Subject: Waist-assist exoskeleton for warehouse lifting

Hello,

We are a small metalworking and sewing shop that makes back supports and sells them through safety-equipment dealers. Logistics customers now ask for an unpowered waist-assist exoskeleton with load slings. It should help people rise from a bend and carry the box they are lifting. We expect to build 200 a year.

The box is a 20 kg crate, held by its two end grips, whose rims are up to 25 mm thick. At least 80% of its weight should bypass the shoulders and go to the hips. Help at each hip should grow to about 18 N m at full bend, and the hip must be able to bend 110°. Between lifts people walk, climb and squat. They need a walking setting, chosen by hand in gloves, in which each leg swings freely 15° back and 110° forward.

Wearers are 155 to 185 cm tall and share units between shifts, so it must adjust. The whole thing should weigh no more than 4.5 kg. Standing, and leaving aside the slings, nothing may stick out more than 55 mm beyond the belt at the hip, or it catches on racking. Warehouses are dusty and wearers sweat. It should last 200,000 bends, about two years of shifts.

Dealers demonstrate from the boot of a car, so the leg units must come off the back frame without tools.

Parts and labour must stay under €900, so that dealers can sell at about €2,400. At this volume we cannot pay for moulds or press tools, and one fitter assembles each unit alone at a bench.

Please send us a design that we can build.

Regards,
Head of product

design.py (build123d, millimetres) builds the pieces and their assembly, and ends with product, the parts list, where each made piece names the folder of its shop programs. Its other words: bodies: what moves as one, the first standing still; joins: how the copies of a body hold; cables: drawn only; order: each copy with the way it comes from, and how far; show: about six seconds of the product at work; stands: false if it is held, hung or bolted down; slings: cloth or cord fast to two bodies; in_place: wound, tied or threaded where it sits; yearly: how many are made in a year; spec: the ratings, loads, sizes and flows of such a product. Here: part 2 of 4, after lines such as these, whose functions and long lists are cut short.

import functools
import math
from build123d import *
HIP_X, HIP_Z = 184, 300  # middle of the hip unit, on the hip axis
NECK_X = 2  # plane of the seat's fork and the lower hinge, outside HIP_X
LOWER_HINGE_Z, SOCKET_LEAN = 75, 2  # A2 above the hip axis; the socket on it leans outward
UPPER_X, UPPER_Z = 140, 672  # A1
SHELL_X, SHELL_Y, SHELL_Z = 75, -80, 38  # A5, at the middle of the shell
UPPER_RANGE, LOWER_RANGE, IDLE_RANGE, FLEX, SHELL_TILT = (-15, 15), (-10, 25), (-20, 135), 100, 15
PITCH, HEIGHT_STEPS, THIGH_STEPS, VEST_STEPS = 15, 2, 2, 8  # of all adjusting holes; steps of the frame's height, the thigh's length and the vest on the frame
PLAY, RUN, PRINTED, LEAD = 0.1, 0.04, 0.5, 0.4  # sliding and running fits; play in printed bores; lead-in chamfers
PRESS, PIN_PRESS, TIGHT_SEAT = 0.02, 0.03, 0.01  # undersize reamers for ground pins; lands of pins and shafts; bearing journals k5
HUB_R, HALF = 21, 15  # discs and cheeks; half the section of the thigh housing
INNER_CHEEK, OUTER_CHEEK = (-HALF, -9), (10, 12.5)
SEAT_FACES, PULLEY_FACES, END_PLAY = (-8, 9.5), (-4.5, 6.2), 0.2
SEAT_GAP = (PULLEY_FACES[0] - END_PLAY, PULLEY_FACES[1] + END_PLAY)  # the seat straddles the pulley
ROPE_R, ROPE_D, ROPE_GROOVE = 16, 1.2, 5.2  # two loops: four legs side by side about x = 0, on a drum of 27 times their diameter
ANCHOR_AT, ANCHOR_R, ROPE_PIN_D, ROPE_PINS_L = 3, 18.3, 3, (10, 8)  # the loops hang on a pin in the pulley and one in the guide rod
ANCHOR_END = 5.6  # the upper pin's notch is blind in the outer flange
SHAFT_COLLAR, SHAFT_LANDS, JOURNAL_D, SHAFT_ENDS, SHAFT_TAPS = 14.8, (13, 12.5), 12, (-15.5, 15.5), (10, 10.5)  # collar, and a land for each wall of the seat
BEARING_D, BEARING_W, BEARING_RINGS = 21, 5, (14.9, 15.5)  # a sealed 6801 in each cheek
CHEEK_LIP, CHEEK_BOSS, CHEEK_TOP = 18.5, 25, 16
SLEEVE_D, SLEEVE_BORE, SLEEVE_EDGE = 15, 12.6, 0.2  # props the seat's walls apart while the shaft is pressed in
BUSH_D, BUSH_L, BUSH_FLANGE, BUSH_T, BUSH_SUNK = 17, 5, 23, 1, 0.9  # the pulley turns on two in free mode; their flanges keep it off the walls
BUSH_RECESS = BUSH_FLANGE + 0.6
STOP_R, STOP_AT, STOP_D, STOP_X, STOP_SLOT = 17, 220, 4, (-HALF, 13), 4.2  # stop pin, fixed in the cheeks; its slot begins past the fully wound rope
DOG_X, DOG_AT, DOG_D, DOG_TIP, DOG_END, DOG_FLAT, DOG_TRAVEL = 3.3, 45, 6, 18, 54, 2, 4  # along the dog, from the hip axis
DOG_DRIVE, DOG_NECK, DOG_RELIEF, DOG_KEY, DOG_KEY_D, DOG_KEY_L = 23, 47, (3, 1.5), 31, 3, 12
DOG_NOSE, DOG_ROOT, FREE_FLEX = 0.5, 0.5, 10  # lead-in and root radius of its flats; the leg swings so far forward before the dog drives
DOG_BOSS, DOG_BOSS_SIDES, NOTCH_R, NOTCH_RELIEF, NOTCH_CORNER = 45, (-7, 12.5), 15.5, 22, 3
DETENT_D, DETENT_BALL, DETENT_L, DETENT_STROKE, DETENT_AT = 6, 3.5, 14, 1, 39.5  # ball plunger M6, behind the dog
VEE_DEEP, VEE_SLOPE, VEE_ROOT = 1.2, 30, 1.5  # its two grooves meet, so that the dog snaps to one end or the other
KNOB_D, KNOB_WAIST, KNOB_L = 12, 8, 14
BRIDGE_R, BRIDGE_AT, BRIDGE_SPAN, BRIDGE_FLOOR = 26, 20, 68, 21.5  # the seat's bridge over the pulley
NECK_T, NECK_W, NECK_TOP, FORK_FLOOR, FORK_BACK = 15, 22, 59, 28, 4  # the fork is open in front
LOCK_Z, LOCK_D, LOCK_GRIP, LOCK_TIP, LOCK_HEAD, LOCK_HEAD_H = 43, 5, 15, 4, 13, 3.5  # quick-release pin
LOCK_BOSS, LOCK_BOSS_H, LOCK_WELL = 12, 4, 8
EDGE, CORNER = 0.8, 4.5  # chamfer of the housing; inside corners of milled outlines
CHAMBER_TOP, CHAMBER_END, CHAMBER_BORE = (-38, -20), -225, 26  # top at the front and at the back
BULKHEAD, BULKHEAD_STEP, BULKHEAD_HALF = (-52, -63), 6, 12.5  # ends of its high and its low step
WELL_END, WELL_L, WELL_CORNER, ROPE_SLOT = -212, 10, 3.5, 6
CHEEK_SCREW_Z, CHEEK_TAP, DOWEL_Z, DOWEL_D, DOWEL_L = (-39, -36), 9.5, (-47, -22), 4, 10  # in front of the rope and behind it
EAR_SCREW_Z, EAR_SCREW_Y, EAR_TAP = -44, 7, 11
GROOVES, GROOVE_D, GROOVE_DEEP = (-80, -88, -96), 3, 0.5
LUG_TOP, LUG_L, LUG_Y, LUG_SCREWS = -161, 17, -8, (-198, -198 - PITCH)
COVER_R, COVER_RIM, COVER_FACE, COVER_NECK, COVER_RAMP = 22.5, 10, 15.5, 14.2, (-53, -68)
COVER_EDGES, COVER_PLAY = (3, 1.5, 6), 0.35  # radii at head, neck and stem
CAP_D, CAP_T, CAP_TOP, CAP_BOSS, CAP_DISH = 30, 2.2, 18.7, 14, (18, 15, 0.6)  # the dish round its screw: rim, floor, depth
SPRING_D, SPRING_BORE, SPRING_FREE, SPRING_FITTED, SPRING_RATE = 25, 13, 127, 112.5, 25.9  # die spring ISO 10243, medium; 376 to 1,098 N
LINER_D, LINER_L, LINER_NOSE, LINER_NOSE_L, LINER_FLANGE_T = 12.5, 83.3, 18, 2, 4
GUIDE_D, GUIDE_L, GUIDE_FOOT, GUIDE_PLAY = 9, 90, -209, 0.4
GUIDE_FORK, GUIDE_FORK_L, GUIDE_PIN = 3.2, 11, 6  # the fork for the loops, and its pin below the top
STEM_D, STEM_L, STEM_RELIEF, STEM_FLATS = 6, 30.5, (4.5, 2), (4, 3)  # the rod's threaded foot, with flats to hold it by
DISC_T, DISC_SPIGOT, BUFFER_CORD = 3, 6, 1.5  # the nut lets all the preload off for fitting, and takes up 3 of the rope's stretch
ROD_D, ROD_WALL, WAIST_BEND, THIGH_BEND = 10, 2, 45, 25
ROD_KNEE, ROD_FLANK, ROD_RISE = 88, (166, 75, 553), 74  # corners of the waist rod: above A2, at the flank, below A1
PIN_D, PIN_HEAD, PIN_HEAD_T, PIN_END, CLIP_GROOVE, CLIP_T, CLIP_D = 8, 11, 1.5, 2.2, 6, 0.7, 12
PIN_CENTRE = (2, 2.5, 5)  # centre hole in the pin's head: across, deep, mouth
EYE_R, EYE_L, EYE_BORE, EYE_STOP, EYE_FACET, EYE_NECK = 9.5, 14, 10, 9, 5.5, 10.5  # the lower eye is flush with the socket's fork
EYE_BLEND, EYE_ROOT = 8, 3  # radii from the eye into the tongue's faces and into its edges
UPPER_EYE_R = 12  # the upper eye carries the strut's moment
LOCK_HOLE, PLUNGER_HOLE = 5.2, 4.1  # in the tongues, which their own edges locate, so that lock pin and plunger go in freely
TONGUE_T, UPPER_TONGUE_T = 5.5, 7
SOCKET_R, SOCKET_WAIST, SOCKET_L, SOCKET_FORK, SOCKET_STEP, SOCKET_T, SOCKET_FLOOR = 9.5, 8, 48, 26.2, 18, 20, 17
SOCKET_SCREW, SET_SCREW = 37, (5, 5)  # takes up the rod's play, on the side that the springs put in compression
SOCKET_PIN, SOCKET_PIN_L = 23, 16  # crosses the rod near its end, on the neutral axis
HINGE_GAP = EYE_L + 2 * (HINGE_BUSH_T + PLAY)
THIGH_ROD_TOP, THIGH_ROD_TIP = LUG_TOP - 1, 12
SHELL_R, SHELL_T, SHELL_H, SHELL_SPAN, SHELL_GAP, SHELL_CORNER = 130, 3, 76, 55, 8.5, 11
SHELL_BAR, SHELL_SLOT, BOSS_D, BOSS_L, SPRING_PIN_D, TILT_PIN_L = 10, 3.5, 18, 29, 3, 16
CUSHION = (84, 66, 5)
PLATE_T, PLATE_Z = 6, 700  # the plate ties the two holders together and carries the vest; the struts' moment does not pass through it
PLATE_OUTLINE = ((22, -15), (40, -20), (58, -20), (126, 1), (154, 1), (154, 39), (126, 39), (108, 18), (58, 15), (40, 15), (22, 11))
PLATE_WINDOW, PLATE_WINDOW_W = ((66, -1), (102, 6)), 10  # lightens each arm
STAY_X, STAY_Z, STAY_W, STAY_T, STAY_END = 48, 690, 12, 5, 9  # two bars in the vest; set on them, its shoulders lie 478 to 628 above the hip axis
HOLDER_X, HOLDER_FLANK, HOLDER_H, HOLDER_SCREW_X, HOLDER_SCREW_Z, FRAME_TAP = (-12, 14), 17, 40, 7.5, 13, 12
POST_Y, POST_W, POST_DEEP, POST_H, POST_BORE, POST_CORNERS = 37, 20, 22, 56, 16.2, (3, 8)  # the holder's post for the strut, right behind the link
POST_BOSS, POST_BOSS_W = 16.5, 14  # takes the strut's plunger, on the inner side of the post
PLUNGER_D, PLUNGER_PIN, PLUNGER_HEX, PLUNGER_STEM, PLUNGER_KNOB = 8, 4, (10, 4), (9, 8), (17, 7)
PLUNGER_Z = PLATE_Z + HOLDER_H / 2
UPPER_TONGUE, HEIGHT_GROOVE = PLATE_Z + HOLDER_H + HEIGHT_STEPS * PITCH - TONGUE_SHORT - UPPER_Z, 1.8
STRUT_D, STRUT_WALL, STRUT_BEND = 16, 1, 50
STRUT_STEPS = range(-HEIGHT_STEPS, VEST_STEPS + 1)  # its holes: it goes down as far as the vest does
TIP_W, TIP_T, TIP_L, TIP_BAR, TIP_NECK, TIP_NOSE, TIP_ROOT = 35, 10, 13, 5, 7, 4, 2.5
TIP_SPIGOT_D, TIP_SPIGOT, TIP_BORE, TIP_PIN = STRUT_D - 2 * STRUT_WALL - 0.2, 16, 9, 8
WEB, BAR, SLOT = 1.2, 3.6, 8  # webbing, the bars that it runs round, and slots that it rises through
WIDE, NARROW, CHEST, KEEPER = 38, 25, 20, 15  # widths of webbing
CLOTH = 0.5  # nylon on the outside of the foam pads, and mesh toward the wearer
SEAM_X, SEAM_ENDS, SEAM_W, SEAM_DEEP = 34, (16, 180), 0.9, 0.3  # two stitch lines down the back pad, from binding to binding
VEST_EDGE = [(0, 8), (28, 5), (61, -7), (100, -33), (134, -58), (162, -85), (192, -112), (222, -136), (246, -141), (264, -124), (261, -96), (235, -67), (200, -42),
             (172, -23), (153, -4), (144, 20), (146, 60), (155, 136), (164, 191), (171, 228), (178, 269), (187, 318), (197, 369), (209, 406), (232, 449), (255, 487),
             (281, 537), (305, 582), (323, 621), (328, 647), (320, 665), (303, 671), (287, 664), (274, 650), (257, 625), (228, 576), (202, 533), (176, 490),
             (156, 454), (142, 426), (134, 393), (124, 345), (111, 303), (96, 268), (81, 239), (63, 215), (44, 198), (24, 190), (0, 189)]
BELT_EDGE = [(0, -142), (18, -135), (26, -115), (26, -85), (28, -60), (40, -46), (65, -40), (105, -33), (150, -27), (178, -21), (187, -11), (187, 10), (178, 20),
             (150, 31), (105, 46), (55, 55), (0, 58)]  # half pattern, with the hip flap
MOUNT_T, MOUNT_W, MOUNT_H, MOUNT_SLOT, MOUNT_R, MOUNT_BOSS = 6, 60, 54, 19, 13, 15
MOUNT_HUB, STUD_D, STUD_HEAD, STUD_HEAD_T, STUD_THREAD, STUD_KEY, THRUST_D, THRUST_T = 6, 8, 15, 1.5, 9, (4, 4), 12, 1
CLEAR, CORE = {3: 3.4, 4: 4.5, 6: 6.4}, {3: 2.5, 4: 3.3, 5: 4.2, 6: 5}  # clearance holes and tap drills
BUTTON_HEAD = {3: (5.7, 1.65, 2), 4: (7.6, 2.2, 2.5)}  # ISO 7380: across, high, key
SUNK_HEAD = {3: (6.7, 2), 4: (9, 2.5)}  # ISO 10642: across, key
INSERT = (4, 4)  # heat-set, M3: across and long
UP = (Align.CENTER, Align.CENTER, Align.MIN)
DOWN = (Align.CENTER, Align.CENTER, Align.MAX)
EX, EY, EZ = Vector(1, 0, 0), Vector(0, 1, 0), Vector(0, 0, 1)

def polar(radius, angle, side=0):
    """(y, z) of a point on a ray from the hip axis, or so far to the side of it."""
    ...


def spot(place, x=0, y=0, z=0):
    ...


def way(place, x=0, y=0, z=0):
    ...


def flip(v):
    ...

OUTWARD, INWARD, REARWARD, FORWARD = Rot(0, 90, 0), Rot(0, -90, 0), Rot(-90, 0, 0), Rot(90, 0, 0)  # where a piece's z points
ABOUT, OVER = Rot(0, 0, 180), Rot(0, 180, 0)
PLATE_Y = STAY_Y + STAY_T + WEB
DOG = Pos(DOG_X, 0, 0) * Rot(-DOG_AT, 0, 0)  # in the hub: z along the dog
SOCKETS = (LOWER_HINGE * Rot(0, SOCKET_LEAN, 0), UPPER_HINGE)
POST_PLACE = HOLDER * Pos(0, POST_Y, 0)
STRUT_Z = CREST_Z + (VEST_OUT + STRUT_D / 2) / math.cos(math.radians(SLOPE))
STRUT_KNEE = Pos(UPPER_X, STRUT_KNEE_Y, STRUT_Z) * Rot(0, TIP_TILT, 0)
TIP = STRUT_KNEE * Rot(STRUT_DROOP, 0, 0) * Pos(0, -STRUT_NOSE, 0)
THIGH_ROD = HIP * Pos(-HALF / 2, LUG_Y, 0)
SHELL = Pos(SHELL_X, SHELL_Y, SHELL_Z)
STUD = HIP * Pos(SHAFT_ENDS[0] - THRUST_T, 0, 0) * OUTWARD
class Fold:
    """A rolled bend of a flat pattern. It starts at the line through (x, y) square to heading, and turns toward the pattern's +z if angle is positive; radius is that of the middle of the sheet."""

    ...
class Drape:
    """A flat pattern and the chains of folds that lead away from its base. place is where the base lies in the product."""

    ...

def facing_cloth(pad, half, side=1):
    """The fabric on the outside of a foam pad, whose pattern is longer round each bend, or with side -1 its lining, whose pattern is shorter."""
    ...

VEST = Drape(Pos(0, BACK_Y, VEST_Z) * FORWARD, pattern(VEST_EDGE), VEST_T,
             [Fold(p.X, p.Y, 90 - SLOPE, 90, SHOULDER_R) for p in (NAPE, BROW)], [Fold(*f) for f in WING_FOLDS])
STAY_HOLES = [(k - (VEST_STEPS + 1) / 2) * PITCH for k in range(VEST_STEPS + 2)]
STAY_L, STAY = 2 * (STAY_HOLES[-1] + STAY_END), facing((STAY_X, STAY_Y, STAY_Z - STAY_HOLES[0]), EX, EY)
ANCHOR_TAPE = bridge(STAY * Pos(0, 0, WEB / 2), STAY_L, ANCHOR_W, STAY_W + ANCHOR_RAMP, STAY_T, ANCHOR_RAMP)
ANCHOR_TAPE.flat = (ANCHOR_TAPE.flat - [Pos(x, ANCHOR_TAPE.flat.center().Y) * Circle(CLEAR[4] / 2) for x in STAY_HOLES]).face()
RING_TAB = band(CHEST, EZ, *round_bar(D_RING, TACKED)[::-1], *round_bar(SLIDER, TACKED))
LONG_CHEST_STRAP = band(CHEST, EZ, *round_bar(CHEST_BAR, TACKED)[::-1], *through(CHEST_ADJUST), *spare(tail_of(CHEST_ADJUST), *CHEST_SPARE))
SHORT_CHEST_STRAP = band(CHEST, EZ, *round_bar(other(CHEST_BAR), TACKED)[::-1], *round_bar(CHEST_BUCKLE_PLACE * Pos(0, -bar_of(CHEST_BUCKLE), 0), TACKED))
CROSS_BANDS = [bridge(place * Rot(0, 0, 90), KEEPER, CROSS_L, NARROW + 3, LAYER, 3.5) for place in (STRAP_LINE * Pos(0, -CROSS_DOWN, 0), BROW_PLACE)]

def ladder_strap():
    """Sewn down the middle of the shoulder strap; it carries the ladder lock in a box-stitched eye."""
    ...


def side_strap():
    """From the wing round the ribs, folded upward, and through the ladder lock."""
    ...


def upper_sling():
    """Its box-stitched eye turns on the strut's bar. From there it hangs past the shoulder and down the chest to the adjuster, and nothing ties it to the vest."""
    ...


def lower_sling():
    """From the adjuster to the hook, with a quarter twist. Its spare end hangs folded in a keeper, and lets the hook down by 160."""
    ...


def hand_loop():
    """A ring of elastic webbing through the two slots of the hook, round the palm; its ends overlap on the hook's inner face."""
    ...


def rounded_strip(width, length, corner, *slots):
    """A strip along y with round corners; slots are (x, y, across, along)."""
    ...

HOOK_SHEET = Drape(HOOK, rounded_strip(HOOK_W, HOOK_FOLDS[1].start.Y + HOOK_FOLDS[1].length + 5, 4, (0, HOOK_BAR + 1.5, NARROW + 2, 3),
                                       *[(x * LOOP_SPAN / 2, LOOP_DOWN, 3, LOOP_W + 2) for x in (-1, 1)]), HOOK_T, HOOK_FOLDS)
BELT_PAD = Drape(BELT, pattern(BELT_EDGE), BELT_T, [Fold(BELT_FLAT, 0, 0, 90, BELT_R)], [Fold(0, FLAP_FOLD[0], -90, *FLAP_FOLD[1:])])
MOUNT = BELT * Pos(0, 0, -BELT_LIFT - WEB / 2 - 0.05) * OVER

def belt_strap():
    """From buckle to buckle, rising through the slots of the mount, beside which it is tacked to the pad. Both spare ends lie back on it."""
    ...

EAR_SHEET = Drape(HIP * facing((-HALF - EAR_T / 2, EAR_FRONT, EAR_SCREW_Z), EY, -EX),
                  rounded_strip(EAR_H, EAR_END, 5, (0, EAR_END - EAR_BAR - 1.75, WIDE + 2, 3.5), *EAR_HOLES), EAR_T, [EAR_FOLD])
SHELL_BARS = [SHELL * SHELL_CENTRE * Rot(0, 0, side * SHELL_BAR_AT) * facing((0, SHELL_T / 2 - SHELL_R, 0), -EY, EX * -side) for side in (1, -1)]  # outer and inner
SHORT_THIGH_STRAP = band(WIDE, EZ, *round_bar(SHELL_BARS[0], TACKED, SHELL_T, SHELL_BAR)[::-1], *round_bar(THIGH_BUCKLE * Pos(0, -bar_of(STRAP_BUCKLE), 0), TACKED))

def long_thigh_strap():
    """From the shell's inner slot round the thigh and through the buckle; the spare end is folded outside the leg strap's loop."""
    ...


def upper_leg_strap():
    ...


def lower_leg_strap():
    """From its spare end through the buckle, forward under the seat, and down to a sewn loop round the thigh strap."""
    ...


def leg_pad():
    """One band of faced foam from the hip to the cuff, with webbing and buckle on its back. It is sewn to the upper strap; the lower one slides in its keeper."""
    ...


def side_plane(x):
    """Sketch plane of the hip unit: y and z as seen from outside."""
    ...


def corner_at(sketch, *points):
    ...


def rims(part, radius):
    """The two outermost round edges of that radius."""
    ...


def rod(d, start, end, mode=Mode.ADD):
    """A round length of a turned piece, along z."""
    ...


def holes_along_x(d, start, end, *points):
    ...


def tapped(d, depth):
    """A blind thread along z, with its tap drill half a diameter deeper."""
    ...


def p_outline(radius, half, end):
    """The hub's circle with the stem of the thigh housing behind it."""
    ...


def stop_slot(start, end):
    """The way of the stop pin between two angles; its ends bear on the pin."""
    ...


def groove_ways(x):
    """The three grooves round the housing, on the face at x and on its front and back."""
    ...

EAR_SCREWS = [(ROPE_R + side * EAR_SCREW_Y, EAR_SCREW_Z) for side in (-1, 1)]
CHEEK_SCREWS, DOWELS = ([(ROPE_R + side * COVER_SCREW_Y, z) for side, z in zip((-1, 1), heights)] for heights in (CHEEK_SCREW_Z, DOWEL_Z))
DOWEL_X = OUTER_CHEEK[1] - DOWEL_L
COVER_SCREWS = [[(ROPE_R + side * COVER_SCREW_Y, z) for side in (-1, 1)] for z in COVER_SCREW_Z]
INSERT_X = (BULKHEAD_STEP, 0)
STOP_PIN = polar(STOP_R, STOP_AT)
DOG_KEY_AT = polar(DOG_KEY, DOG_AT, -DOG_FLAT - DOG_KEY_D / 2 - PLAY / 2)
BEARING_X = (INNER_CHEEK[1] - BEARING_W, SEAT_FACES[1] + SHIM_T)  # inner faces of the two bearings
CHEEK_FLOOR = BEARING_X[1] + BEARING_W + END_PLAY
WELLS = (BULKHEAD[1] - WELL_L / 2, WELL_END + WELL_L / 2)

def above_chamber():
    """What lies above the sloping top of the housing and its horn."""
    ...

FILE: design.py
# ---- Hip unit
@functools.cache
def make_left_chamber():
    with BuildPart() as chamber:
        with BuildSketch(side_plane(-HALF)) as outline:
            add(p_outline(HUB_R, HALF, CHAMBER_END))
            with Locations((ROPE_R - HALF, CHAMBER_END)):
                Rectangle(LUG_L, LUG_TOP - CHAMBER_END, align=(Align.MAX, Align.MIN))
            fillet(corner_at(outline, (ROPE_R - HALF, LUG_TOP)), CORNER)
            fillet(corner_at(outline, (-LUG_L, LUG_TOP), (-LUG_L, CHAMBER_END), (2 * HALF, CHAMBER_END)), 2)
        extrude(amount=HALF)
        chamfer(chamber.faces().sort_by(Axis.X)[0].edges(), EDGE)
        for top, end in zip((OUTER_CHEEK[0], BULKHEAD_STEP), BULKHEAD):  # bulkhead that takes the spring, the outer cheek and the cover
            extrude(side_plane(0) * p_outline(HUB_R, BULKHEAD_HALF, end), top, dir=EX)
        extrude(side_plane(INNER_CHEEK[1]) * above_chamber(), 2 * HALF, dir=EX, mode=Mode.SUBTRACT)
        with Locations((0, ROPE_R, WELLS[1])):  # trough for the spring
            Cylinder(CHAMBER_BORE / 2, WELLS[0] - WELLS[1], align=UP, mode=Mode.SUBTRACT)
        with BuildSketch(side_plane(0)):  # run-outs of the trough
            with Locations(*[(ROPE_R, z) for z in WELLS]):
                RectangleRounded(CHAMBER_BORE, WELL_L, WELL_CORNER)
        extrude(amount=-CHAMBER_BORE / 2, mode=Mode.SUBTRACT)
        with Locations((-ROPE_SLOT / 2, ROPE_R, BULKHEAD[1])):  # the rope is laid in from the side
            Box(HALF, ROPE_SLOT, -BULKHEAD[1], align=(Align.MIN, Align.CENTER, Align.MIN), mode=Mode.SUBTRACT)
        with Locations(*groove_ways(-HALF)):
            Cylinder(GROOVE_D / 2, 3 * HALF, mode=Mode.SUBTRACT)
        with Locations((-HALF / 2, LUG_Y, (LUG_TOP + CHAMBER_END) / 2)):
            Cylinder((ROD_D + PLAY) / 2, LUG_TOP - CHAMBER_END + 2, mode=Mode.SUBTRACT)
        holes_along_x(BEARING_D, BEARING_X[0], INNER_CHEEK[1], (0, 0))  # H7 seat of a 6801
        chamfer(rims(chamber, BEARING_D / 2).sort_by(Axis.X)[-1], LEAD)
        holes_along_x(CHEEK_LIP, *INNER_CHEEK, (0, 0))
        holes_along_x(STOP_D - PRESS, *INNER_CHEEK, STOP_PIN)
        with Locations(*[Pos(-HALF, *p) * OUTWARD for p in EAR_SCREWS]):
            tapped(4, EAR_TAP)
        with Locations(*[Pos(OUTER_CHEEK[0], *p) * INWARD for p in CHEEK_SCREWS]):
            tapped(3, CHEEK_TAP)
        holes_along_x(DOWEL_D - PRESS, DOWEL_X - 0.8, HALF, *DOWELS)  # the dowels take the cheek's load
        holes_along_x(DOWEL_D - 0.2, DOWEL_X - 1.5, HALF, *DOWELS)
        holes_along_x(CLEAR[3], -HALF, HALF, *COVER_SCREWS[0], *COVER_SCREWS[1])
        holes_along_x(CLEAR[4], -HALF, -HALF / 2, *[(LUG_Y, z) for z in LUG_SCREWS])
    return chamber.part


def stem_section(face, radius):
    with BuildSketch() as section:
        with Locations((0, ROPE_R)):
            Rectangle(face, 2 * HALF, align=(Align.MIN, Align.CENTER))
        fillet(section.vertices().group_by(Axis.X)[-1], radius)
    return section.sketch


@functools.cache
def make_left_cover():
    head_edge, neck_edge, stem_edge = COVER_EDGES
    with BuildPart() as cover:
        extrude(side_plane(0) * p_outline(COVER_R, HALF, COVER_RAMP[0]), COVER_NECK, dir=EX)
        fillet(cover.faces().sort_by(Axis.X)[-1].edges().filter_by(lambda e: e.center().Z > COVER_RAMP[0] + 1), neck_edge)
        with BuildSketch(Plane.XY) as crown:  # flat head with a rounded rim
            Rectangle(COVER_FACE, COVER_R - 2 * PLAY, align=(Align.MIN, Align.MIN))
            fillet(corner_at(crown, (COVER_FACE, COVER_R)), head_edge)
        revolve(axis=Axis.X)
        loft([Pos(0, 0, z) * stem_section(face, radius) for z, face, radius in zip(COVER_RAMP, (COVER_NECK, HALF), (neck_edge, stem_edge))], ruled=True)
        extrude(Pos(0, 0, CHAMBER_END) * stem_section(HALF, stem_edge), COVER_RAMP[1] - CHAMBER_END, dir=EZ)
        extrude(side_plane(0) * above_chamber(), COVER_RIM, dir=EX, mode=Mode.SUBTRACT)
        extrude(side_plane(0) * p_outline(HUB_R + COVER_PLAY, BULKHEAD_HALF + COVER_PLAY, BULKHEAD[0] - COVER_PLAY), OUTER_CHEEK[1] + COVER_PLAY, dir=EX,
                mode=Mode.SUBTRACT)
        with Locations((0, ROPE_R, BULKHEAD[1] - COVER_PLAY)):
            Box(BULKHEAD_STEP, 2 * (BULKHEAD_HALF + COVER_PLAY), -BULKHEAD[1] + BULKHEAD[0] + 1, align=(Align.MIN, Align.CENTER, Align.MIN), mode=Mode.SUBTRACT)
        with Locations((0, ROPE_R, WELL_END)):
            Cylinder(CHAMBER_BORE / 2, BULKHEAD[1] - WELL_END, align=UP, mode=Mode.SUBTRACT)
        with BuildSketch() as way_round:
            add(stem_section(HALF, stem_edge))
            offset(amount=GROOVE_D / 2 - GROOVE_DEEP)
        path = Wire(way_round.edges().filter_by(lambda e: e.center().X > 0))
        groove = Solid.sweep(Face(Wire.make_circle(GROOVE_D / 2, Plane(path @ 0, z_dir=path % 0))), path)
        with Locations(*[(0, 0, z) for z in GROOVES]):
            add(groove, mode=Mode.SUBTRACT)
        holes_along_x(CHEEK_BOSS + 2 * PRINTED, 0, COVER_FACE, (0, 0))
        holes_along_x(STOP_D + 2 * PRINTED, 0, STOP_X[1] + PRINTED, STOP_PIN)
        for x, points in zip(INSERT_X, COVER_SCREWS):  # heat-set inserts
            holes_along_x(INSERT[0], x, x + INSERT[1] + 2, *points)
    return cover.part


FORK_WALL = (NECK_W + RUN) / 2


def fork():
    """The seat's slot for the lower link, as seen from the front."""
    with BuildSketch() as slot:
        with Locations((NECK_X, FORK_FLOOR)):
            SlotOverall(NECK_TOP - FORK_FLOOR + 2 * TONGUE_T, TONGUE_T + PLAY, rotation=90, align=(Align.MIN, Align.CENTER))
    return slot.sketch


@functools.cache
def make_left_seat():
    ends = [BRIDGE_AT + side * BRIDGE_SPAN / 2 for side in (-1, 1)]
    slope = math.degrees(math.acos(HUB_R / BRIDGE_R))
    (inner, outer), front, back = DOG_BOSS_SIDES, -NECK_W / 2, NECK_W / 2 + FORK_BACK
    with BuildPart() as seat:
        with BuildSketch(side_plane(SEAT_FACES[0])) as hub:
            with BuildLine():
                ThreePointArc(*[polar(BRIDGE_R, a) for a in (ends[0], BRIDGE_AT, ends[1])])
                ThreePointArc(*[polar(HUB_R, a) for a in (ends[1] + slope, BRIDGE_AT + 180, ends[0] - slope)])
                for end, side in zip(ends, (-1, 1)):
                    Line(polar(BRIDGE_R, end), polar(HUB_R, end + side * slope))
            make_face()
        extrude(amount=SEAT_FACES[1] - SEAT_FACES[0], dir=EX)
        with BuildSketch(side_plane(SEAT_FACES[1])) as neck:  # with the boss of the dog behind it
            add(hub.sketch_local)
            with Locations((front, 0)):
                Rectangle(back - front, NECK_TOP, align=(Align.MIN, Align.MIN))
            boss = [polar(r, DOG_AT, side) for r, side in ((0, outer), (DOG_BOSS, outer), (DOG_BOSS, inner))]
            Polygon(*boss, (0, boss[-1][1]), (0, 0), align=None)
            fillet(corner_at(neck, (front, HUB_R), (back, boss[-1][1]), polar(HUB_R - 3, DOG_AT, outer)), CORNER)
            fillet(corner_at(neck, (front, NECK_TOP), (back, NECK_TOP)), CORNER)
            fillet(corner_at(neck, *boss[1:]), 1)
        extrude(amount=NECK_T, dir=-EX)
        boss_face = SEAT_FACES[1] - NECK_T - LOCK_BOSS_H
        with Locations(Pos(boss_face, 0, LOCK_Z) * OUTWARD):
            Cylinder(LOCK_BOSS / 2, LOCK_BOSS_H, align=UP)
        with Locations(Rot(-BRIDGE_AT, 0, 0) * Pos(SEAT_GAP[0], 0, BRIDGE_FLOOR)):  # room for the pulley
            Box(SEAT_GAP[1] - SEAT_GAP[0], 4 * HUB_R, 3 * HUB_R, align=(Align.MIN, Align.CENTER, Align.MAX), mode=Mode.SUBTRACT)
        extrude(Plane.XZ.offset(-FORK_WALL) * fork(), 2 * NECK_W, dir=-EY, mode=Mode.SUBTRACT)  # the tongue's rear edge bears on the back wall
        extrude(side_plane(0) * stop_slot(*IDLE_RANGE), HALF, both=True, mode=Mode.SUBTRACT)
        for land, face, end in zip(SHAFT_LANDS, SEAT_FACES, (0, -1)):
            holes_along_x(land, *sorted((face, 0)), (0, 0))
            chamfer(rims(seat, land / 2).sort_by(Axis.X)[end], LEAD)
        holes_along_x(LOCK_D, -HALF, HALF, (0, LOCK_Z))
        holes_along_x(LOCK_WELL, boss_face, SEAT_FACES[1] - LOCK_GRIP + 2 * PLAY, (0, LOCK_Z))
        holes_along_x(DOG_KEY_D - PRESS, -HALF, HALF, DOG_KEY_AT)
        with Locations(DOG * Pos(0, 0, HUB_R)):
            Cylinder(DOG_D / 2, DOG_BOSS, align=UP, mode=Mode.SUBTRACT)
        with Locations(DOG * Pos(0, DOG_D / 4, DETENT_AT) * REARWARD):  # M6 for the ball plunger
            Cylinder(DETENT_D / 2, outer, align=UP, mode=Mode.SUBTRACT)
    return seat.part


def notch():
    """The dog drives against the front flank. Upright, it stands clear of both flanks, so that it goes in and out without load."""
    flanks = (DOG_AT - FREE_FLEX, -DOG_FLAT - PLAY / 2), (DOG_AT + NOTCH_RELIEF, DOG_D / 2)
    floor, mouth = ([polar(radius, *flank) for flank in flanks] for radius in (NOTCH_R, BRIDGE_R))
    with BuildSketch() as sketch:
        with BuildLine():
            ThreePointArc(floor[0], polar(NOTCH_R, DOG_AT), floor[1])
            Polyline(floor[1], *mouth[::-1], floor[0])
        make_face()
        fillet(corner_at(sketch, *floor), NOTCH_CORNER)
    return sketch.sketch


@functools.cache
def anchor_notch():
    """The rope's pin drops in from the rim. The loops pull it 25 degrees inward, onto the floor; the blind end and the seat's wall keep it on both flanges."""
    width = ROPE_PIN_D + PLAY
    with BuildSketch() as sketch:
        with Locations(Rot(0, 0, 90 - ANCHOR_AT) * Pos(ANCHOR_R - ROPE_PIN_D / 2, 0)):
            SlotOverall(3 * width, width, align=(Align.MIN, Align.CENTER))
    return sketch.sketch


@functools.cache
def make_left_pulley():
    inner, outer = PULLEY_FACES
    with BuildPart() as pulley:
        with BuildSketch(Plane.XY) as section:
            with Locations((inner, BUSH_D / 2)):  # H7 seat of the bushes
                Rectangle(outer - inner, HUB_R - BUSH_D / 2, align=(Align.MIN, Align.MIN))
            with Locations((inner, 0), (outer, 0)):  # recesses for their flanges
                Rectangle(2 * BUSH_SUNK, BUSH_RECESS, mode=Mode.SUBTRACT)
            chamfer(corner_at(section, (outer - BUSH_SUNK, BUSH_D / 2), (inner + BUSH_SUNK, BUSH_D / 2), (outer, HUB_R), (inner, HUB_R)), LEAD)
            with Locations((0, ROPE_R - ROPE_D / 2)):
                Rectangle(ROPE_GROOVE, HUB_R, align=(Align.CENTER, Align.MIN), mode=Mode.SUBTRACT)
        revolve(axis=Axis.X)
        extrude(side_plane(0) * stop_slot(0, FLEX), HALF, both=True, mode=Mode.SUBTRACT)
        extrude(side_plane(0) * notch(), HALF, dir=EX, mode=Mode.SUBTRACT)
        extrude(side_plane(ANCHOR_END) * anchor_notch(), HALF, dir=-EX, mode=Mode.SUBTRACT)
    return pulley.part


def mirrored(piece):
    with BuildPart() as right:
        add(piece)
        mirror(about=Plane.YZ, mode=Mode.REPLACE)
    return right.part


def make_right_chamber():
    return mirrored(make_left_chamber())


def make_right_cover():
    return mirrored(make_left_cover())


def make_right_seat():
    return mirrored(make_left_seat())


def make_right_pulley():
    return mirrored(make_left_pulley())


def make_left_outer_cheek():
    inner, outer = OUTER_CHEEK
    with BuildPart() as cheek:
        extrude(side_plane(inner) * p_outline(HUB_R, BULKHEAD_HALF, BULKHEAD[0]), outer - inner, dir=EX)
        with Locations(Pos(inner, 0, 0) * OUTWARD):
            Cylinder(CHEEK_BOSS / 2, CHEEK_TOP - inner, align=UP)
        holes_along_x(BEARING_D, inner, CHEEK_FLOOR, (0, 0))  # H7 seat of a 6801
        chamfer(rims(cheek, BEARING_D / 2).sort_by(Axis.X)[0], LEAD)
        holes_along_x(CHEEK_LIP, inner, CHEEK_TOP, (0, 0))
        holes_along_x(DOWEL_D + PLAY / 2, inner, outer, STOP_PIN, *DOWELS)
        with Locations(*[Pos(outer, *p) * OUTWARD for p in CHEEK_SCREWS]):
            CounterSinkHole(CLEAR[3] / 2, SUNK_HEAD[3][0] / 2, counter_sink_angle=90)
    return cheek.part


def make_right_outer_cheek():
    return mirrored(make_left_outer_cheek())


SHAFT_STEPS = [(JOURNAL_D + TIGHT_SEAT, SHAFT_ENDS[0], INNER_CHEEK[1]), (SHAFT_COLLAR, INNER_CHEEK[1], SEAT_FACES[0]),
               (SHAFT_LANDS[0] + PIN_PRESS, SEAT_FACES[0], SEAT_GAP[0] - END_PLAY), (SHAFT_LANDS[1] + PIN_PRESS, SEAT_GAP[0] - END_PLAY, SEAT_FACES[1] - PLAY),
               (JOURNAL_D + TIGHT_SEAT, SEAT_FACES[1] - PLAY, SHAFT_ENDS[1])]
SHAFT_LEADS = (0.1, 0.2, 0.2, LEAD)  # at the outer end of each step after the first
SLEEVE_L = SEAT_GAP[1] - SEAT_GAP[0] - RUN


def make_hip_shaft():
    """It goes in from the inner side. Each step passes the bores before its own, and the collar stops against the seat's inner wall."""
    with BuildPart() as shaft:
        rod(*SHAFT_STEPS[0])
        for (d, start, end), lead in zip(SHAFT_STEPS[1:], SHAFT_LEADS):
            rod(d, start, end)
            chamfer(rims(shaft, d / 2).sort_by(Axis.Z)[-1], lead)
        chamfer(shaft.edges().filter_by(GeomType.CIRCLE).sort_by(Axis.Z)[0], LEAD)
        with Locations((0, 0, SHAFT_ENDS[0])):  # for the belt's stud
            tapped(STEM_D, SHAFT_TAPS[0])
        with Locations(Pos(0, 0, SHAFT_ENDS[1]) * OVER):  # for the cap's screw
            tapped(4, SHAFT_TAPS[1])
    return shaft.part


def make_hub_sleeve():
    """Fills the seat's gap, so that the press bears through it on the outer wall and the table. The pulley runs on it."""
    with BuildPart() as sleeve:
        rod(SLEEVE_D - RUN, 0, SLEEVE_L)
        chamfer(sleeve.edges().filter_by(GeomType.CIRCLE), SLEEVE_EDGE)
        rod(SLEEVE_BORE, 0, SLEEVE_L, Mode.SUBTRACT)
    return sleeve.part


def make_hub_cap():
    with BuildPart() as cap:
        rod(CAP_D, -CAP_T, 0)
        fillet(cap.edges().sort_by(Axis.Z)[-1], 1.5)
        rod(CAP_BOSS, SHAFT_ENDS[1] - CAP_TOP, 0)
        Cone(CAP_DISH[1] / 2, CAP_DISH[0] / 2, CAP_DISH[2], align=DOWN, mode=Mode.SUBTRACT)
        with Locations((0, 0, -CAP_DISH[2])):
            CounterSinkHole(CLEAR[4] / 2, SUNK_HEAD[4][0] / 2, counter_sink_angle=90)
    return cap.part


STUD_BACK = -MOUNT_HUB - PRINTED / 2 - STUD_HEAD_T


def make_belt_stud():
    """A flat-headed shoulder screw on which the belt's mount swivels."""
    with BuildPart() as stud:
        rod(STUD_HEAD, STUD_BACK, STUD_BACK + STUD_HEAD_T)
        rod(STUD_D, STUD_BACK, 0)
        rod(STEM_RELIEF[0], 0, STUD_THREAD)
        rod(STEM_D, STEM_RELIEF[1], STUD_THREAD)  # M6
        chamfer(stud.edges().filter_by(GeomType.CIRCLE).group_by(Axis.Z)[0] + stud.edges().filter_by(GeomType.CIRCLE).group_by(Axis.Z)[-1], 0.3)
        rod(STUD_KEY[0], STUD_BACK, STUD_BACK + STUD_KEY[1] + 1, Mode.SUBTRACT)
        with BuildSketch(Plane.XY.offset(STUD_BACK)):
            RegularPolygon((STUD_KEY[0] + PLAY) / 2, 6, major_radius=False)
        extrude(amount=STUD_KEY[1], mode=Mode.SUBTRACT)
    return stud.part


DOG_WINDOW = (DOG_KEY - DOG_TRAVEL - 1.45, DOG_KEY + 1.45)  # its ends meet the key
DOG_VEES = (DETENT_AT, DETENT_AT - DOG_TRAVEL)  # assist and free mode


def make_dog():
    root, rise = (DOG_D - RUN) / 2 - VEE_DEEP, DOG_TRAVEL * math.tan(math.radians(VEE_SLOPE))
    with BuildPart() as dog:
        rod(DOG_D - RUN, DOG_TIP, DOG_NECK)
        rod(DOG_RELIEF[0], DOG_NECK, DOG_END)
        rod(4, DOG_NECK + DOG_RELIEF[1], DOG_END)  # M4
        chamfer(dog.edges().filter_by(GeomType.CIRCLE).group_by(Axis.Z)[0] + dog.edges().filter_by(GeomType.CIRCLE).group_by(Axis.Z)[-1], LEAD)
        for z in DOG_VEES:
            with BuildSketch(Plane.XZ) as vee:
                Polygon((root, z), (root + rise, z - DOG_TRAVEL), (root + rise, z + DOG_TRAVEL), align=None)
                fillet(corner_at(vee, (root, z)), VEE_ROOT)
            revolve(axis=Axis.Z, mode=Mode.SUBTRACT)
        with BuildSketch(side_plane(0)):  # the driving flat with its lead-in, and the window for the key
            for start, end in ((DOG_TIP - DOG_D, DOG_DRIVE), DOG_WINDOW):
                with Locations((-DOG_FLAT, start)):
                    RectangleRounded(DOG_D, end - start, DOG_ROOT, align=(Align.MAX, Align.MIN))
            Polygon((DOG_NOSE - DOG_FLAT, DOG_TIP), (-DOG_FLAT, DOG_TIP + DOG_NOSE), (-DOG_FLAT, DOG_TIP), align=None)
        extrude(amount=DOG_D, both=True, mode=Mode.SUBTRACT)
    return dog.part


def make_mode_knob():
    with BuildPart() as knob:
        rod(KNOB_WAIST, 0, KNOB_L / 2)
        with Locations((0, 0, KNOB_L / 2)):
            Cone(KNOB_WAIST / 2, KNOB_D / 2, KNOB_L / 4, align=UP)
        rod(KNOB_D, 0.75 * KNOB_L, KNOB_L)
        chamfer(knob.edges().sort_by(Axis.Z)[-1], 1)
        rod(4, 0, KNOB_L, Mode.SUBTRACT)  # M4
    return knob.part


def make_liner():
    """Seats the spring under the bulkhead, keeps it straight and guides the rod."""
    with BuildPart() as liner:
        rod(LINER_NOSE, -LINER_NOSE_L, 0)
        rod(SPRING_D, -LINER_NOSE_L - LINER_FLANGE_T, -LINER_NOSE_L)
        rod(LINER_D, -LINER_L, 0)
        chamfer(liner.edges().sort_by(Axis.Z)[0], 1)
        rod(GUIDE_D + GUIDE_PLAY, -LINER_L, 0, Mode.SUBTRACT)
    return liner.part


def make_guide_rod():
    with BuildPart() as guide:
        rod(GUIDE_D, STEM_L, GUIDE_L)
        rod(STEM_RELIEF[0], 0, STEM_L)
        rod(STEM_D, 0, STEM_L - STEM_RELIEF[1])  # M6
        chamfer(rims(guide, GUIDE_D / 2) + rims(guide, STEM_D / 2)[:1], LEAD)
        with Locations((0, 0, GUIDE_L)):  # fork for the two loops
            Box(GUIDE_FORK, GUIDE_D + 1, GUIDE_FORK_L, align=DOWN, mode=Mode.SUBTRACT)
        holes_along_x(ROPE_PIN_D - PRESS, -GUIDE_D, GUIDE_D, (0, GUIDE_L - GUIDE_PIN))
        with Locations(*[(0, side * (STEM_FLATS[0] + STEM_D) / 2, 0) for side in (-1, 1)]):
            Box(STEM_D, STEM_D, STEM_FLATS[1], align=UP, mode=Mode.SUBTRACT)
    return guide.part


def make_spring_disc():
    with BuildPart() as disc:
        rod(SPRING_D, -DISC_T, 0)
        rod(LINER_D, 0, DISC_SPIGOT)
        chamfer(disc.edges().filter_by(GeomType.CIRCLE).group_by(Axis.Z)[0] + disc.edges().filter_by(GeomType.CIRCLE).group_by(Axis.Z)[-1], LEAD)
        rod(CLEAR[STEM_D], -DISC_T, 0, Mode.SUBTRACT)
        rod(GUIDE_D + 2 * PLAY, 0, DISC_SPIGOT, Mode.SUBTRACT)
    return disc.part


# ---- Fit hinges, rods and shells
def eye_outline(radius, stops, length, thick, tip):
    """An eye with its tongue. The floor of the socket's fork meets one of two facets at each end of the range."""
    facets = [[polar(EYE_STOP, angle, side * run) for run in (0, EYE_FACET)] for angle, side in zip(stops, (-1, 1))]
    with BuildSketch() as eye:
        with BuildLine():
            ThreePointArc(facets[0][0], polar(EYE_STOP, sum(stops) / 2), facets[1][0])
            for facet, side in zip(facets, (-1, 1)):
                Polyline(*facet, (side * radius, 0))
            ThreePointArc((-radius, 0), (0, -radius), (radius, 0))
        make_face()
        RectangleRounded(thick, length, tip, align=(Align.CENTER, Align.MAX))
        fillet(corner_at(eye, (-thick / 2, -radius), (thick / 2, -radius)), EYE_BLEND)
    return eye.sketch


def link(radius, stops, length, thick, tip, lock_d, locks):
    with BuildPart() as part:
        extrude(Plane.XZ * eye_outline(radius, stops, length, thick, tip), NECK_W / 2, both=True)
        with BuildSketch(side_plane(0)):  # room for the socket's fork
            with Locations(*[(side * (EYE_L + NECK_W) / 2, -EYE_NECK) for side in (-1, 1)]):
                RectangleRounded(NECK_W, 3 * EYE_NECK, EYE_ROOT, align=(Align.CENTER, Align.MIN))
        extrude(amount=NECK_W, both=True, mode=Mode.SUBTRACT)
        with Locations(FORWARD):
            Cylinder(EYE_BORE / 2, EYE_L, mode=Mode.SUBTRACT)
        chamfer(rims(part, EYE_BORE / 2), LEAD)
        holes_along_x(lock_d, -thick, thick, *[(0, -z) for z in locks])
    return part.part


LOWER_LINK = (EYE_R, [SOCKET_LEAN + a for a in LOWER_RANGE], LOWER_HINGE_Z - FORK_FLOOR - PLAY, TONGUE_T, TONGUE_T / 2 - PLAY, LOCK_HOLE, [LOWER_HINGE_Z - LOCK_Z])
UPPER_LINK = (UPPER_EYE_R, UPPER_RANGE, UPPER_TONGUE, UPPER_TONGUE_T, 1.5, PLUNGER_HOLE, [PLUNGER_Z - UPPER_Z + k * PITCH for k in range(HEIGHT_STEPS + 1)])


def make_lower_link():
    return link(*LOWER_LINK)


def height_groove():
    """The holder's stop screw runs in it, so that the link stays in when the plunger is pulled."""
    travel = HEIGHT_STEPS * PITCH
    with BuildSketch() as groove:
        with Locations((0, UPPER_Z - PLUNGER_Z - travel / 2)):
            SlotOverall(travel + 4 + RUN, STOP_SLOT, rotation=90)
    return groove.sketch


def make_upper_link():
    """Hardened and tempered to 36 HRC after milling: brisk lifts load its eye with 440 MPa."""
    with BuildPart() as upper:
        add(link(*UPPER_LINK))
        extrude(side_plane(UPPER_TONGUE_T / 2) * height_groove(), HEIGHT_GROOVE, dir=-EX, mode=Mode.SUBTRACT)
    return upper.part


def socket_outline():
    with BuildSketch() as outline:
        with BuildLine():
            ThreePointArc((-SOCKET_R, 0), (0, -SOCKET_R), (SOCKET_R, 0))
            for side in (-1, 1):
                Polyline((side * SOCKET_R, 0), (side * SOCKET_WAIST, SOCKET_STEP), (side * SOCKET_R, SOCKET_L), (0, SOCKET_L))
        make_face()
        fillet(corner_at(outline, (-SOCKET_WAIST, SOCKET_STEP), (SOCKET_WAIST, SOCKET_STEP)), SOCKET_L)
        fillet(corner_at(outline, (-SOCKET_R, SOCKET_L), (SOCKET_R, SOCKET_L)), 2)
    return outline.sketch


def make_rod_socket():
    with BuildPart() as socket:
        extrude(Plane.XZ * socket_outline(), SOCKET_FORK / 2, both=True)
        with Locations(*[(0, side * SOCKET_T, SOCKET_STEP) for side in (-1, 1)]):
            Box(SOCKET_L, SOCKET_T, SOCKET_L, align=UP, mode=Mode.SUBTRACT)
        with Locations((0, 0, EYE_STOP + RUN / 2)):
            Box(SOCKET_L, HINGE_GAP, SOCKET_L, align=DOWN, mode=Mode.SUBTRACT)
        with Locations(Plane.XZ.offset(SOCKET_FORK / 2)):
            CounterBoreHole(PIN_D / 2, (PIN_HEAD + 1) / 2, PIN_HEAD_T)
        with Locations(Pos(0, 0, SOCKET_SCREW) * FORWARD):
            Cylinder(SET_SCREW[0] / 2, SOCKET_T, align=UP, mode=Mode.SUBTRACT)  # M5 in the front wall
        holes_along_x(SPRING_PIN_D, -SOCKET_R, SOCKET_R, (0, SOCKET_PIN))
        rod(ROD_D + PLAY, SOCKET_FLOOR, SOCKET_L, Mode.SUBTRACT)
        chamfer(socket.faces().sort_by(Axis.Z)[-1].inner_wires()[0].edges(), LEAD)
    return socket.part


PIN_GRIP, PIN_LAND = SOCKET_FORK - PIN_HEAD_T + PLAY, 3

def make_hinge_pin():
    with BuildPart() as pin:
        rod(PIN_HEAD, 0, PIN_HEAD_T)
        rod(PIN_D - RUN, -PIN_GRIP - PIN_END, 0)
        rod(PIN_D + PIN_PRESS, -PIN_LAND, 0)  # tight in the fork, so that it turns in the bushes
        chamfer(pin.edges().filter_by(GeomType.CIRCLE).group_by(Axis.Z)[0] + pin.edges().filter_by(GeomType.CIRCLE).group_by(Axis.Z)[-1], LEAD)
        rod(PIN_D, -PIN_GRIP - CLIP_T - PLAY, -PIN_GRIP, Mode.SUBTRACT)  # groove for a DIN 6799 clip
        rod(CLIP_GROOVE, -PIN_GRIP - CLIP_T - PLAY, -PIN_GRIP)
        with Locations((0, 0, PIN_HEAD_T)):
            CounterSinkHole(PIN_CENTRE[0] / 2, PIN_CENTRE[2] / 2, PIN_CENTRE[1], counter_sink_angle=90)
    return pin.part


def bent_tube(d, wall, radius, corners, holes):
    """Solid if it has no wall. holes: (point, direction, diameter), right through; those of 4 are tapped M4."""
    with BuildPart() as tube:
        with BuildLine() as path:
            FilletPolyline(*corners, radius=radius)
        with BuildSketch(Plane(corners[0], z_dir=corners[1] - corners[0])):
            Circle(d / 2)
            if wall:
                Circle(d / 2 - wall, mode=Mode.SUBTRACT)
        sweep(path=path.wire())
        for point, along, size in holes:
            with Locations(Plane(point, z_dir=along)):
                Cylinder(size / 2, d + 1, mode=Mode.SUBTRACT)
    return tube.part


ROD_ENDS = [[spot(place, 0, 0, z) for z in (SOCKET_FLOOR, knee)] for place, knee in zip(SOCKETS, (ROD_KNEE, ROD_RISE))]
WAIST_ROD = (ROD_D, ROD_WALL, WAIST_BEND, [*ROD_ENDS[0], Vector(ROD_FLANK), *ROD_ENDS[1][::-1]],
             [(spot(place, 0, 0, SOCKET_PIN), way(place, 1), SPRING_PIN_D) for place in SOCKETS])
THIGH_KNEE = Vector(0, 0, SHELL_Z - HIP_Z)
THIGH_TIP = SHELL.position - THIGH_ROD.position
THIGH_BAR = (ROD_D, 0, THIGH_BEND, [EZ * THIGH_ROD_TOP, THIGH_KNEE, THIGH_KNEE + EY * THIGH_TIP.Y, THIGH_TIP - EX * THIGH_ROD_TIP],
             [*[(EZ * (LUG_SCREWS[0] + k * PITCH), EX, 4) for k in range(-1, THIGH_STEPS + 1)], (THIGH_TIP, EY, SPRING_PIN_D)])
STRUT_TIP, STRUT_FOOT = POST_PLACE.inverse() * TIP, STRUT_STEPS[0] * PITCH - POST_H / 2
STRUT = (STRUT_D, STRUT_WALL, STRUT_BEND, [EZ * STRUT_FOOT, EZ * (STRUT_Z - PLUNGER_Z), spot(POST_PLACE.inverse() * STRUT_KNEE), STRUT_TIP.position],
         [*[(EZ * k * PITCH, EX, PLUNGER_PIN + PLAY) for k in STRUT_STEPS], (spot(STRUT_TIP, 0, TIP_PIN), way(STRUT_TIP, 1), SPRING_PIN_D)])


def make_left_waist_rod():
    """Hardened and tempered to 36 HRC after bending: it yields at 1,000 MPa, and the crate bends it with 310 upright.
    Brisk lifts bend it with 700, too much for 200,000 bends: it must become 12 x 2 tube."""
    return bent_tube(*WAIST_ROD)


def make_right_waist_rod():
    return mirrored(make_left_waist_rod())


def make_left_thigh_rod():
    return bent_tube(*THIGH_BAR)


def make_right_thigh_rod():
    return mirrored(make_left_thigh_rod())


def make_thigh_shell():
    with BuildPart() as shell:
        with BuildSketch(Plane.XY):
            with BuildLine():
                CenterArc((0, SHELL_GAP + SHELL_R), SHELL_R - SHELL_T / 2, -90 - SHELL_SPAN / 2, SHELL_SPAN)
            trace(line_width=SHELL_T)
        extrude(amount=SHELL_H / 2, both=True)
        fillet(shell.edges().filter_by(GeomType.LINE).filter_by(lambda e: abs(e.length - SHELL_T) < 0.01), SHELL_CORNER)
        with Locations(*[SHELL.inverse() * place * Pos(0, 0, (SHELL_BAR + SHELL_SLOT) / 2) for place in SHELL_BARS]):
            Box(WIDE + 2, 3 * SHELL_T, SHELL_SLOT, mode=Mode.SUBTRACT)
        with BuildSketch(side_plane(-BOSS_L / 2)):
            Circle(BOSS_D / 2)
            Rectangle(SHELL_GAP + SHELL_T / 2, BOSS_D * 0.75, align=(Align.MIN, Align.CENTER))
        extrude(amount=BOSS_L)
        fillet(rims(shell, BOSS_D / 2), 1)
        holes_along_x(ROD_D + PRINTED, -THIGH_ROD_TIP - PRINTED, BOSS_L, (0, 0))
        with BuildSketch(side_plane(0)):  # the pin's fan limits the tilt
            flanks = [[polar(r, 90 + side * SHELL_TILT, side * SPRING_PIN_D / 2) for r in (0, TILT_PIN_L)] for side in (-1, 1)]
            Polygon(*flanks[0][::-1], *flanks[1], align=None)
        extrude(amount=(SPRING_PIN_D + PRINTED) / 2, both=True, mode=Mode.SUBTRACT)
    return shell.part


# ---- Back frame
HOLDER_SCREWS = [(across * HOLDER_SCREW_X, up * HOLDER_SCREW_Z) for across in (-1, 1) for up in (-1, 1)]
PLATE = Pos(0, PLATE_Y + PLATE_T, PLATE_Z) * FORWARD
FRAME_SCREWS = [(UPPER_X + x, PLUNGER_Z + z) for x, z in HOLDER_SCREWS]
PLATE_HOLES = [(side * x, z - PLATE_Z, PLATE_T) for x, z in FRAME_SCREWS for side in (-1, 1)]
VEST_SCREWS = [(STAY_X, STAY_Z + k * PITCH) for k in (0, 1)]
VEST_HOLES = [(side * x, z - PLATE_Z, PLATE_T) for x, z in VEST_SCREWS for side in (-1, 1)]


def make_back_plate():
    with BuildPart() as plate:
        with BuildSketch() as outline:
            Polygon(*PLATE_OUTLINE, *[(-x, y) for x, y in PLATE_OUTLINE[::-1]], align=None)
            fillet(outline.vertices(), 3)
            for ends in ([Vector(side * x, y) for x, y in PLATE_WINDOW] for side in (-1, 1)):
                SlotCenterPoint((ends[0] + ends[1]) / 2, ends[1], PLATE_WINDOW_W, mode=Mode.SUBTRACT)
        extrude(amount=PLATE_T)
        with Locations(*VEST_HOLES):
            Hole(CLEAR[4] / 2)
        with Locations(*PLATE_HOLES):  # no head presses on the wearer's back
            CounterSinkHole(CLEAR[4] / 2, SUNK_HEAD[4][0] / 2, counter_sink_angle=90)
    return plate.part


def make_vest_stay():
    """The back plate is screwed to any two neighbouring holes."""
    with BuildPart() as stay:
        Box(STAY_L, STAY_W, STAY_T, align=UP)
        with Locations(*[(x, 0, STAY_T) for x in STAY_HOLES]):
            Hole(2)  # M4
    return stay.part


def post_outline():
    with BuildSketch() as outline:
        with Locations((0, POST_Y)):
            Rectangle(POST_W, POST_DEEP)
        for end, radius in zip((0, -1), POST_CORNERS):
            fillet(outline.vertices().group_by(Axis.Y)[end], radius)
    return outline.sketch


def holder_outline():
    """In plan: the body round the link's channel narrows into the post."""
    (inner, outer), half, waist = HOLDER_X, POST_W / 2, POST_Y - POST_DEEP / 2
    with BuildSketch() as outline:
        Polygon((inner, 0), (outer, 0), (outer, HOLDER_FLANK), (half, waist), (half, POST_Y), (-half, POST_Y), (-half, waist), (inner, HOLDER_FLANK), align=None)
        fillet(corner_at(outline, (half, waist), (-half, waist)), POST_W / 2)
        add(post_outline())
    return outline.sketch


def boss_outline():
    """In plan, at the holder's middle: the boss for the strut's plunger."""
    flank, face = (HOLDER_X[0], HOLDER_FLANK), [(-POST_BOSS, POST_Y + side * POST_BOSS_W / 2) for side in (-1, 1)]
    heel = (POST_CORNERS[1] - POST_W / 2, POST_Y + POST_DEEP / 2)
    with BuildSketch() as outline:
        add(holder_outline())
        Polygon(flank, (0, HOLDER_FLANK), heel, *face[::-1], align=None)
        fillet(corner_at(outline, flank), POST_W / 2)
        fillet(corner_at(outline, *face), 2)
    return outline.sketch


def make_holder():
    """Takes the link and, in one plane with it, the strut, whose moment so goes straight into the waist rod."""
    with BuildPart() as holder:
        extrude(holder_outline(), HOLDER_H / 2, both=True)
        extrude(post_outline(), POST_H / 2, both=True)
        extrude(boss_outline(), POST_BOSS_W / 2, both=True)
        with Locations((0, POST_Y)):
            Cylinder(POST_BORE / 2, POST_H, mode=Mode.SUBTRACT)
        chamfer(rims(holder, POST_BORE / 2), LEAD)
        holes_along_x(PLUNGER_D, -POST_BOSS, 0, (POST_Y, 0))  # M8x1
        Box(UPPER_TONGUE_T + PLAY, NECK_W + PLAY, HOLDER_H, align=(Align.CENTER, Align.MIN, Align.CENTER), mode=Mode.SUBTRACT)
        holes_along_x(PLUNGER_D, 0, HOLDER_X[1], ((NECK_W + PLAY) / 2, 0))  # M8x1
        holes_along_x(4, HOLDER_X[0], 0, ((NECK_W + PLAY) / 2, 0))  # M4 for the stop screw
        with Locations(*[Pos(x, 0, z) * REARWARD for x, z in HOLDER_SCREWS]):
            tapped(4, FRAME_TAP)
    return holder.part


@functools.cache
def make_left_shoulder_strut():
    """Hardened and tempered to 36 HRC after bending and drilling: it yields at 1,000 MPa, and a brisk lift bends it with 394."""
    return bent_tube(*STRUT)


def make_right_shoulder_strut():
    return mirrored(make_left_shoulder_strut())


TIP_FRONT = TIP_L + TIP_T / 2


def tip_outline():
    """In plan: a fork for the sling's bar."""
    with BuildSketch() as plan:
        half = [(STRUT_D / 2, 0), (TIP_W / 2, -TIP_NECK / 3), (TIP_W / 2, -TIP_FRONT)]
        Polygon(*half[::-1], *[(-x, y) for x, y in half], align=None)
        fillet(corner_at(plan, half[1], flip(Vector(half[1]))), TIP_ROOT)
        with Locations((0, -TIP_NECK)):
            RectangleRounded(NARROW + 2, TIP_FRONT, TIP_ROOT, align=(Align.CENTER, Align.MAX), mode=Mode.SUBTRACT)
    return plan.sketch


def make_strut_tip():
    with BuildPart() as tip:
        extrude(tip_outline(), TIP_T / 2, both=True)
        fillet(tip.edges().filter_by(Axis.X).group_by(Axis.Y)[0], TIP_NOSE)
        holes_along_x(TIP_BAR - PRESS, -TIP_W, TIP_W, (-TIP_L, 0))  # for the steel bar that the sling is sewn round
        with Locations(REARWARD):  # hollow spigot
            Cylinder(TIP_SPIGOT_D / 2, TIP_SPIGOT, align=UP)
        chamfer(tip.edges().sort_by(Axis.Y)[-1], LEAD)
        with Locations(Pos(0, TIP_PIN / 2, 0) * REARWARD):
            Cylinder(TIP_BORE / 2, TIP_SPIGOT, align=UP, mode=Mode.SUBTRACT)
        holes_along_x(SPRING_PIN_D, -STRUT_D, STRUT_D, (TIP_PIN, 0))
    return tip.part


def make_belt_mount():
    pivot = MOUNT.inverse() * STUD
    with BuildPart() as mount:
        with BuildSketch():
            with Locations((0, pivot.position.Y)):
                Circle(MOUNT_R)
            Polygon(*[(side * x, y) for side in (-1, 1) for x, y in ((MOUNT_R, pivot.position.Y), (MOUNT_SLOT, -MOUNT_H / 2))[::side]], align=None)
            RectangleRounded(MOUNT_W, MOUNT_H, 5)
            with Locations((-MOUNT_SLOT, 0), (MOUNT_SLOT, 0)):
                RectangleRounded(SLOT, WIDE + 2, 2, mode=Mode.SUBTRACT)
        extrude(amount=MOUNT_T)
        with Locations(pivot):
            rod(MOUNT_BOSS, -MOUNT_HUB, -PRINTED / 2)
            rod(STUD_D + PRINTED, -MOUNT_HUB, 0, Mode.SUBTRACT)
            rod(STUD_HEAD + 2 * PRINTED, -2 * MOUNT_HUB, -MOUNT_HUB, Mode.SUBTRACT)
    return mount.part


# ---- Pieces of shaped sheet
def shaped(drape):
    with BuildPart() as part:
        add(drape.solid())
    return part.part


def doubled(half):
    """A whole from its left half."""
    with BuildPart() as whole:
        add(half.fuse(half.mirror(Plane.YZ), glue=True, tol=1e-4), clean=False)
    return whole.part


CUSHION_R = SHELL_R - SHELL_T - CUSHION[2] / 2
CUSHION_PAD = Drape(SHELL * Pos(0, SHELL_GAP + SHELL_T + CUSHION[2] / 2, 0) * REARWARD, Pos(0, -CUSHION[1] / 2) * rounded_strip(*CUSHION[:2], 8), CUSHION[2],
                    *[[Fold(side, 0, 90 - side * 90, math.degrees((CUSHION[0] / 2 - 9) / CUSHION_R), CUSHION_R)] for side in (1, -1)])
DRAPES = {"vest_pad": VEST, "vest_cloth": facing_cloth(VEST, VEST_EDGE), "vest_lining": facing_cloth(VEST, VEST_EDGE, -1),
          "belt_pad": BELT_PAD, "belt_cloth": facing_cloth(BELT_PAD, BELT_EDGE), "belt_lining": facing_cloth(BELT_PAD, BELT_EDGE, -1),
          "cushion": CUSHION_PAD, "leg_pad": leg_pad(), "hook": HOOK_SHEET, "strap_plate": EAR_SHEET, "anchor_tape": ANCHOR_TAPE, "ring_tab": RING_TAB,
          "long_chest_strap": LONG_CHEST_STRAP, "short_chest_strap": SHORT_CHEST_STRAP, "cross_band": CROSS_BANDS[0],
          "ladder_strap": ladder_strap(), "side_strap": side_strap(), "upper_sling": upper_sling(),
          "lower_sling": lower_sling(), "hand_loop": hand_loop(), "belt_strap": belt_strap(), "short_thigh_strap": SHORT_THIGH_STRAP,
          "long_thigh_strap": long_thigh_strap(), "upper_leg_strap": upper_leg_strap(), "lower_leg_strap": lower_leg_strap()}


def make_vest_pad():
    return doubled(VEST.solid())


def make_vest_lining():
    with BuildPart() as half:
        add(DRAPES["vest_lining"].solid())
        with Locations((SEAM_X, SEAM_ENDS[0], CLOTH / 2)):
            Box(SEAM_W, SEAM_ENDS[1] - SEAM_ENDS[0], SEAM_DEEP, align=(Align.CENTER, Align.MIN, Align.MAX), mode=Mode.SUBTRACT)
    return doubled(half.solid())


def make_vest_cloth():
    return doubled(DRAPES["vest_cloth"].solid())


def make_belt_pad():
    return doubled(DRAPES["belt_pad"].solid())


def make_belt_cloth():
    return doubled(DRAPES["belt_cloth"].solid())


def make_belt_lining():
    return doubled(DRAPES["belt_lining"].solid())


def make_cushion():
    return shaped(DRAPES["cushion"])


def make_left_leg_pad():
    return shaped(DRAPES["leg_pad"])


def make_right_leg_pad():
    return mirrored(make_left_leg_pad())


def make_hook():
    return shaped(DRAPES["hook"])


def make_strap_plate():
    return shaped(DRAPES["strap_plate"])


def make_anchor_tape():
    return shaped(DRAPES["anchor_tape"])


def make_ring_tab():
    return shaped(DRAPES["ring_tab"])


def make_long_chest_strap():
    return shaped(DRAPES["long_chest_strap"])


def make_short_chest_strap():
    return shaped(DRAPES["short_chest_strap"])


def make_cross_band():
    return shaped(DRAPES["cross_band"])


def make_left_ladder_strap():
    return shaped(DRAPES["ladder_strap"])


def make_right_ladder_strap():
    return mirrored(make_left_ladder_strap())


def make_hand_loop():
    return shaped(DRAPES["hand_loop"])


def make_belt_strap():
    return shaped(DRAPES["belt_strap"])


def make_short_thigh_strap():
    return shaped(DRAPES["short_thigh_strap"])


def make_long_thigh_strap():
    return shaped(DRAPES["long_thigh_strap"])


def make_left_side_strap():
    return shaped(DRAPES["side_strap"])


def make_right_side_strap():
    return mirrored(make_left_side_strap())


def make_left_upper_sling():
    return shaped(DRAPES["upper_sling"])


def make_right_upper_sling():
    return mirrored(make_left_upper_sling())


def make_left_lower_sling():
    return shaped(DRAPES["lower_sling"])


def make_right_lower_sling():
    return mirrored(make_left_lower_sling())


def make_left_upper_leg_strap():
    return shaped(DRAPES["upper_leg_strap"])


def make_right_upper_leg_strap():
    return mirrored(make_left_upper_leg_strap())


def make_left_lower_leg_strap():
    return shaped(DRAPES["lower_leg_strap"])


def make_right_lower_leg_strap():
    return mirrored(make_left_lower_leg_strap())


# ---- Bought parts, to their catalogue sizes
def make_button_screw(d, length):
    across, high, key = BUTTON_HEAD[d]
    with BuildPart() as screw:
        with BuildSketch(Plane.XZ):
            with BuildLine():
                Polyline((key * 0.62, high), (0, high), (0, -length), (0.38 * d, -length), (d / 2, 0.12 * d - length), (d / 2, 0), (across / 2, 0),
                         (across / 2, 0.15 * high))
                RadiusArc((key * 0.62, high), (across / 2, 0.15 * high), 0.55 * across)
            make_face()
        revolve(axis=Axis.Z)
        with BuildSketch(Plane.XY.offset(high)):
            RegularPolygon(key / 2, 6, major_radius=False)
        extrude(amount=-0.6 * high, mode=Mode.SUBTRACT)
    return screw.part


def make_sunk_screw(d, length):
    across, key = SUNK_HEAD[d]
    with BuildPart() as screw:
        rod(d, -length, 0)
        chamfer(screw.edges().sort_by(Axis.Z)[0], d / 10)
        Cone(d / 2, across / 2, (across - d) / 2, align=DOWN)
        with BuildSketch():
            RegularPolygon(key / 2, 6, major_radius=False)
        extrude(amount=-0.6 * key, mode=Mode.SUBTRACT)
    return screw.part
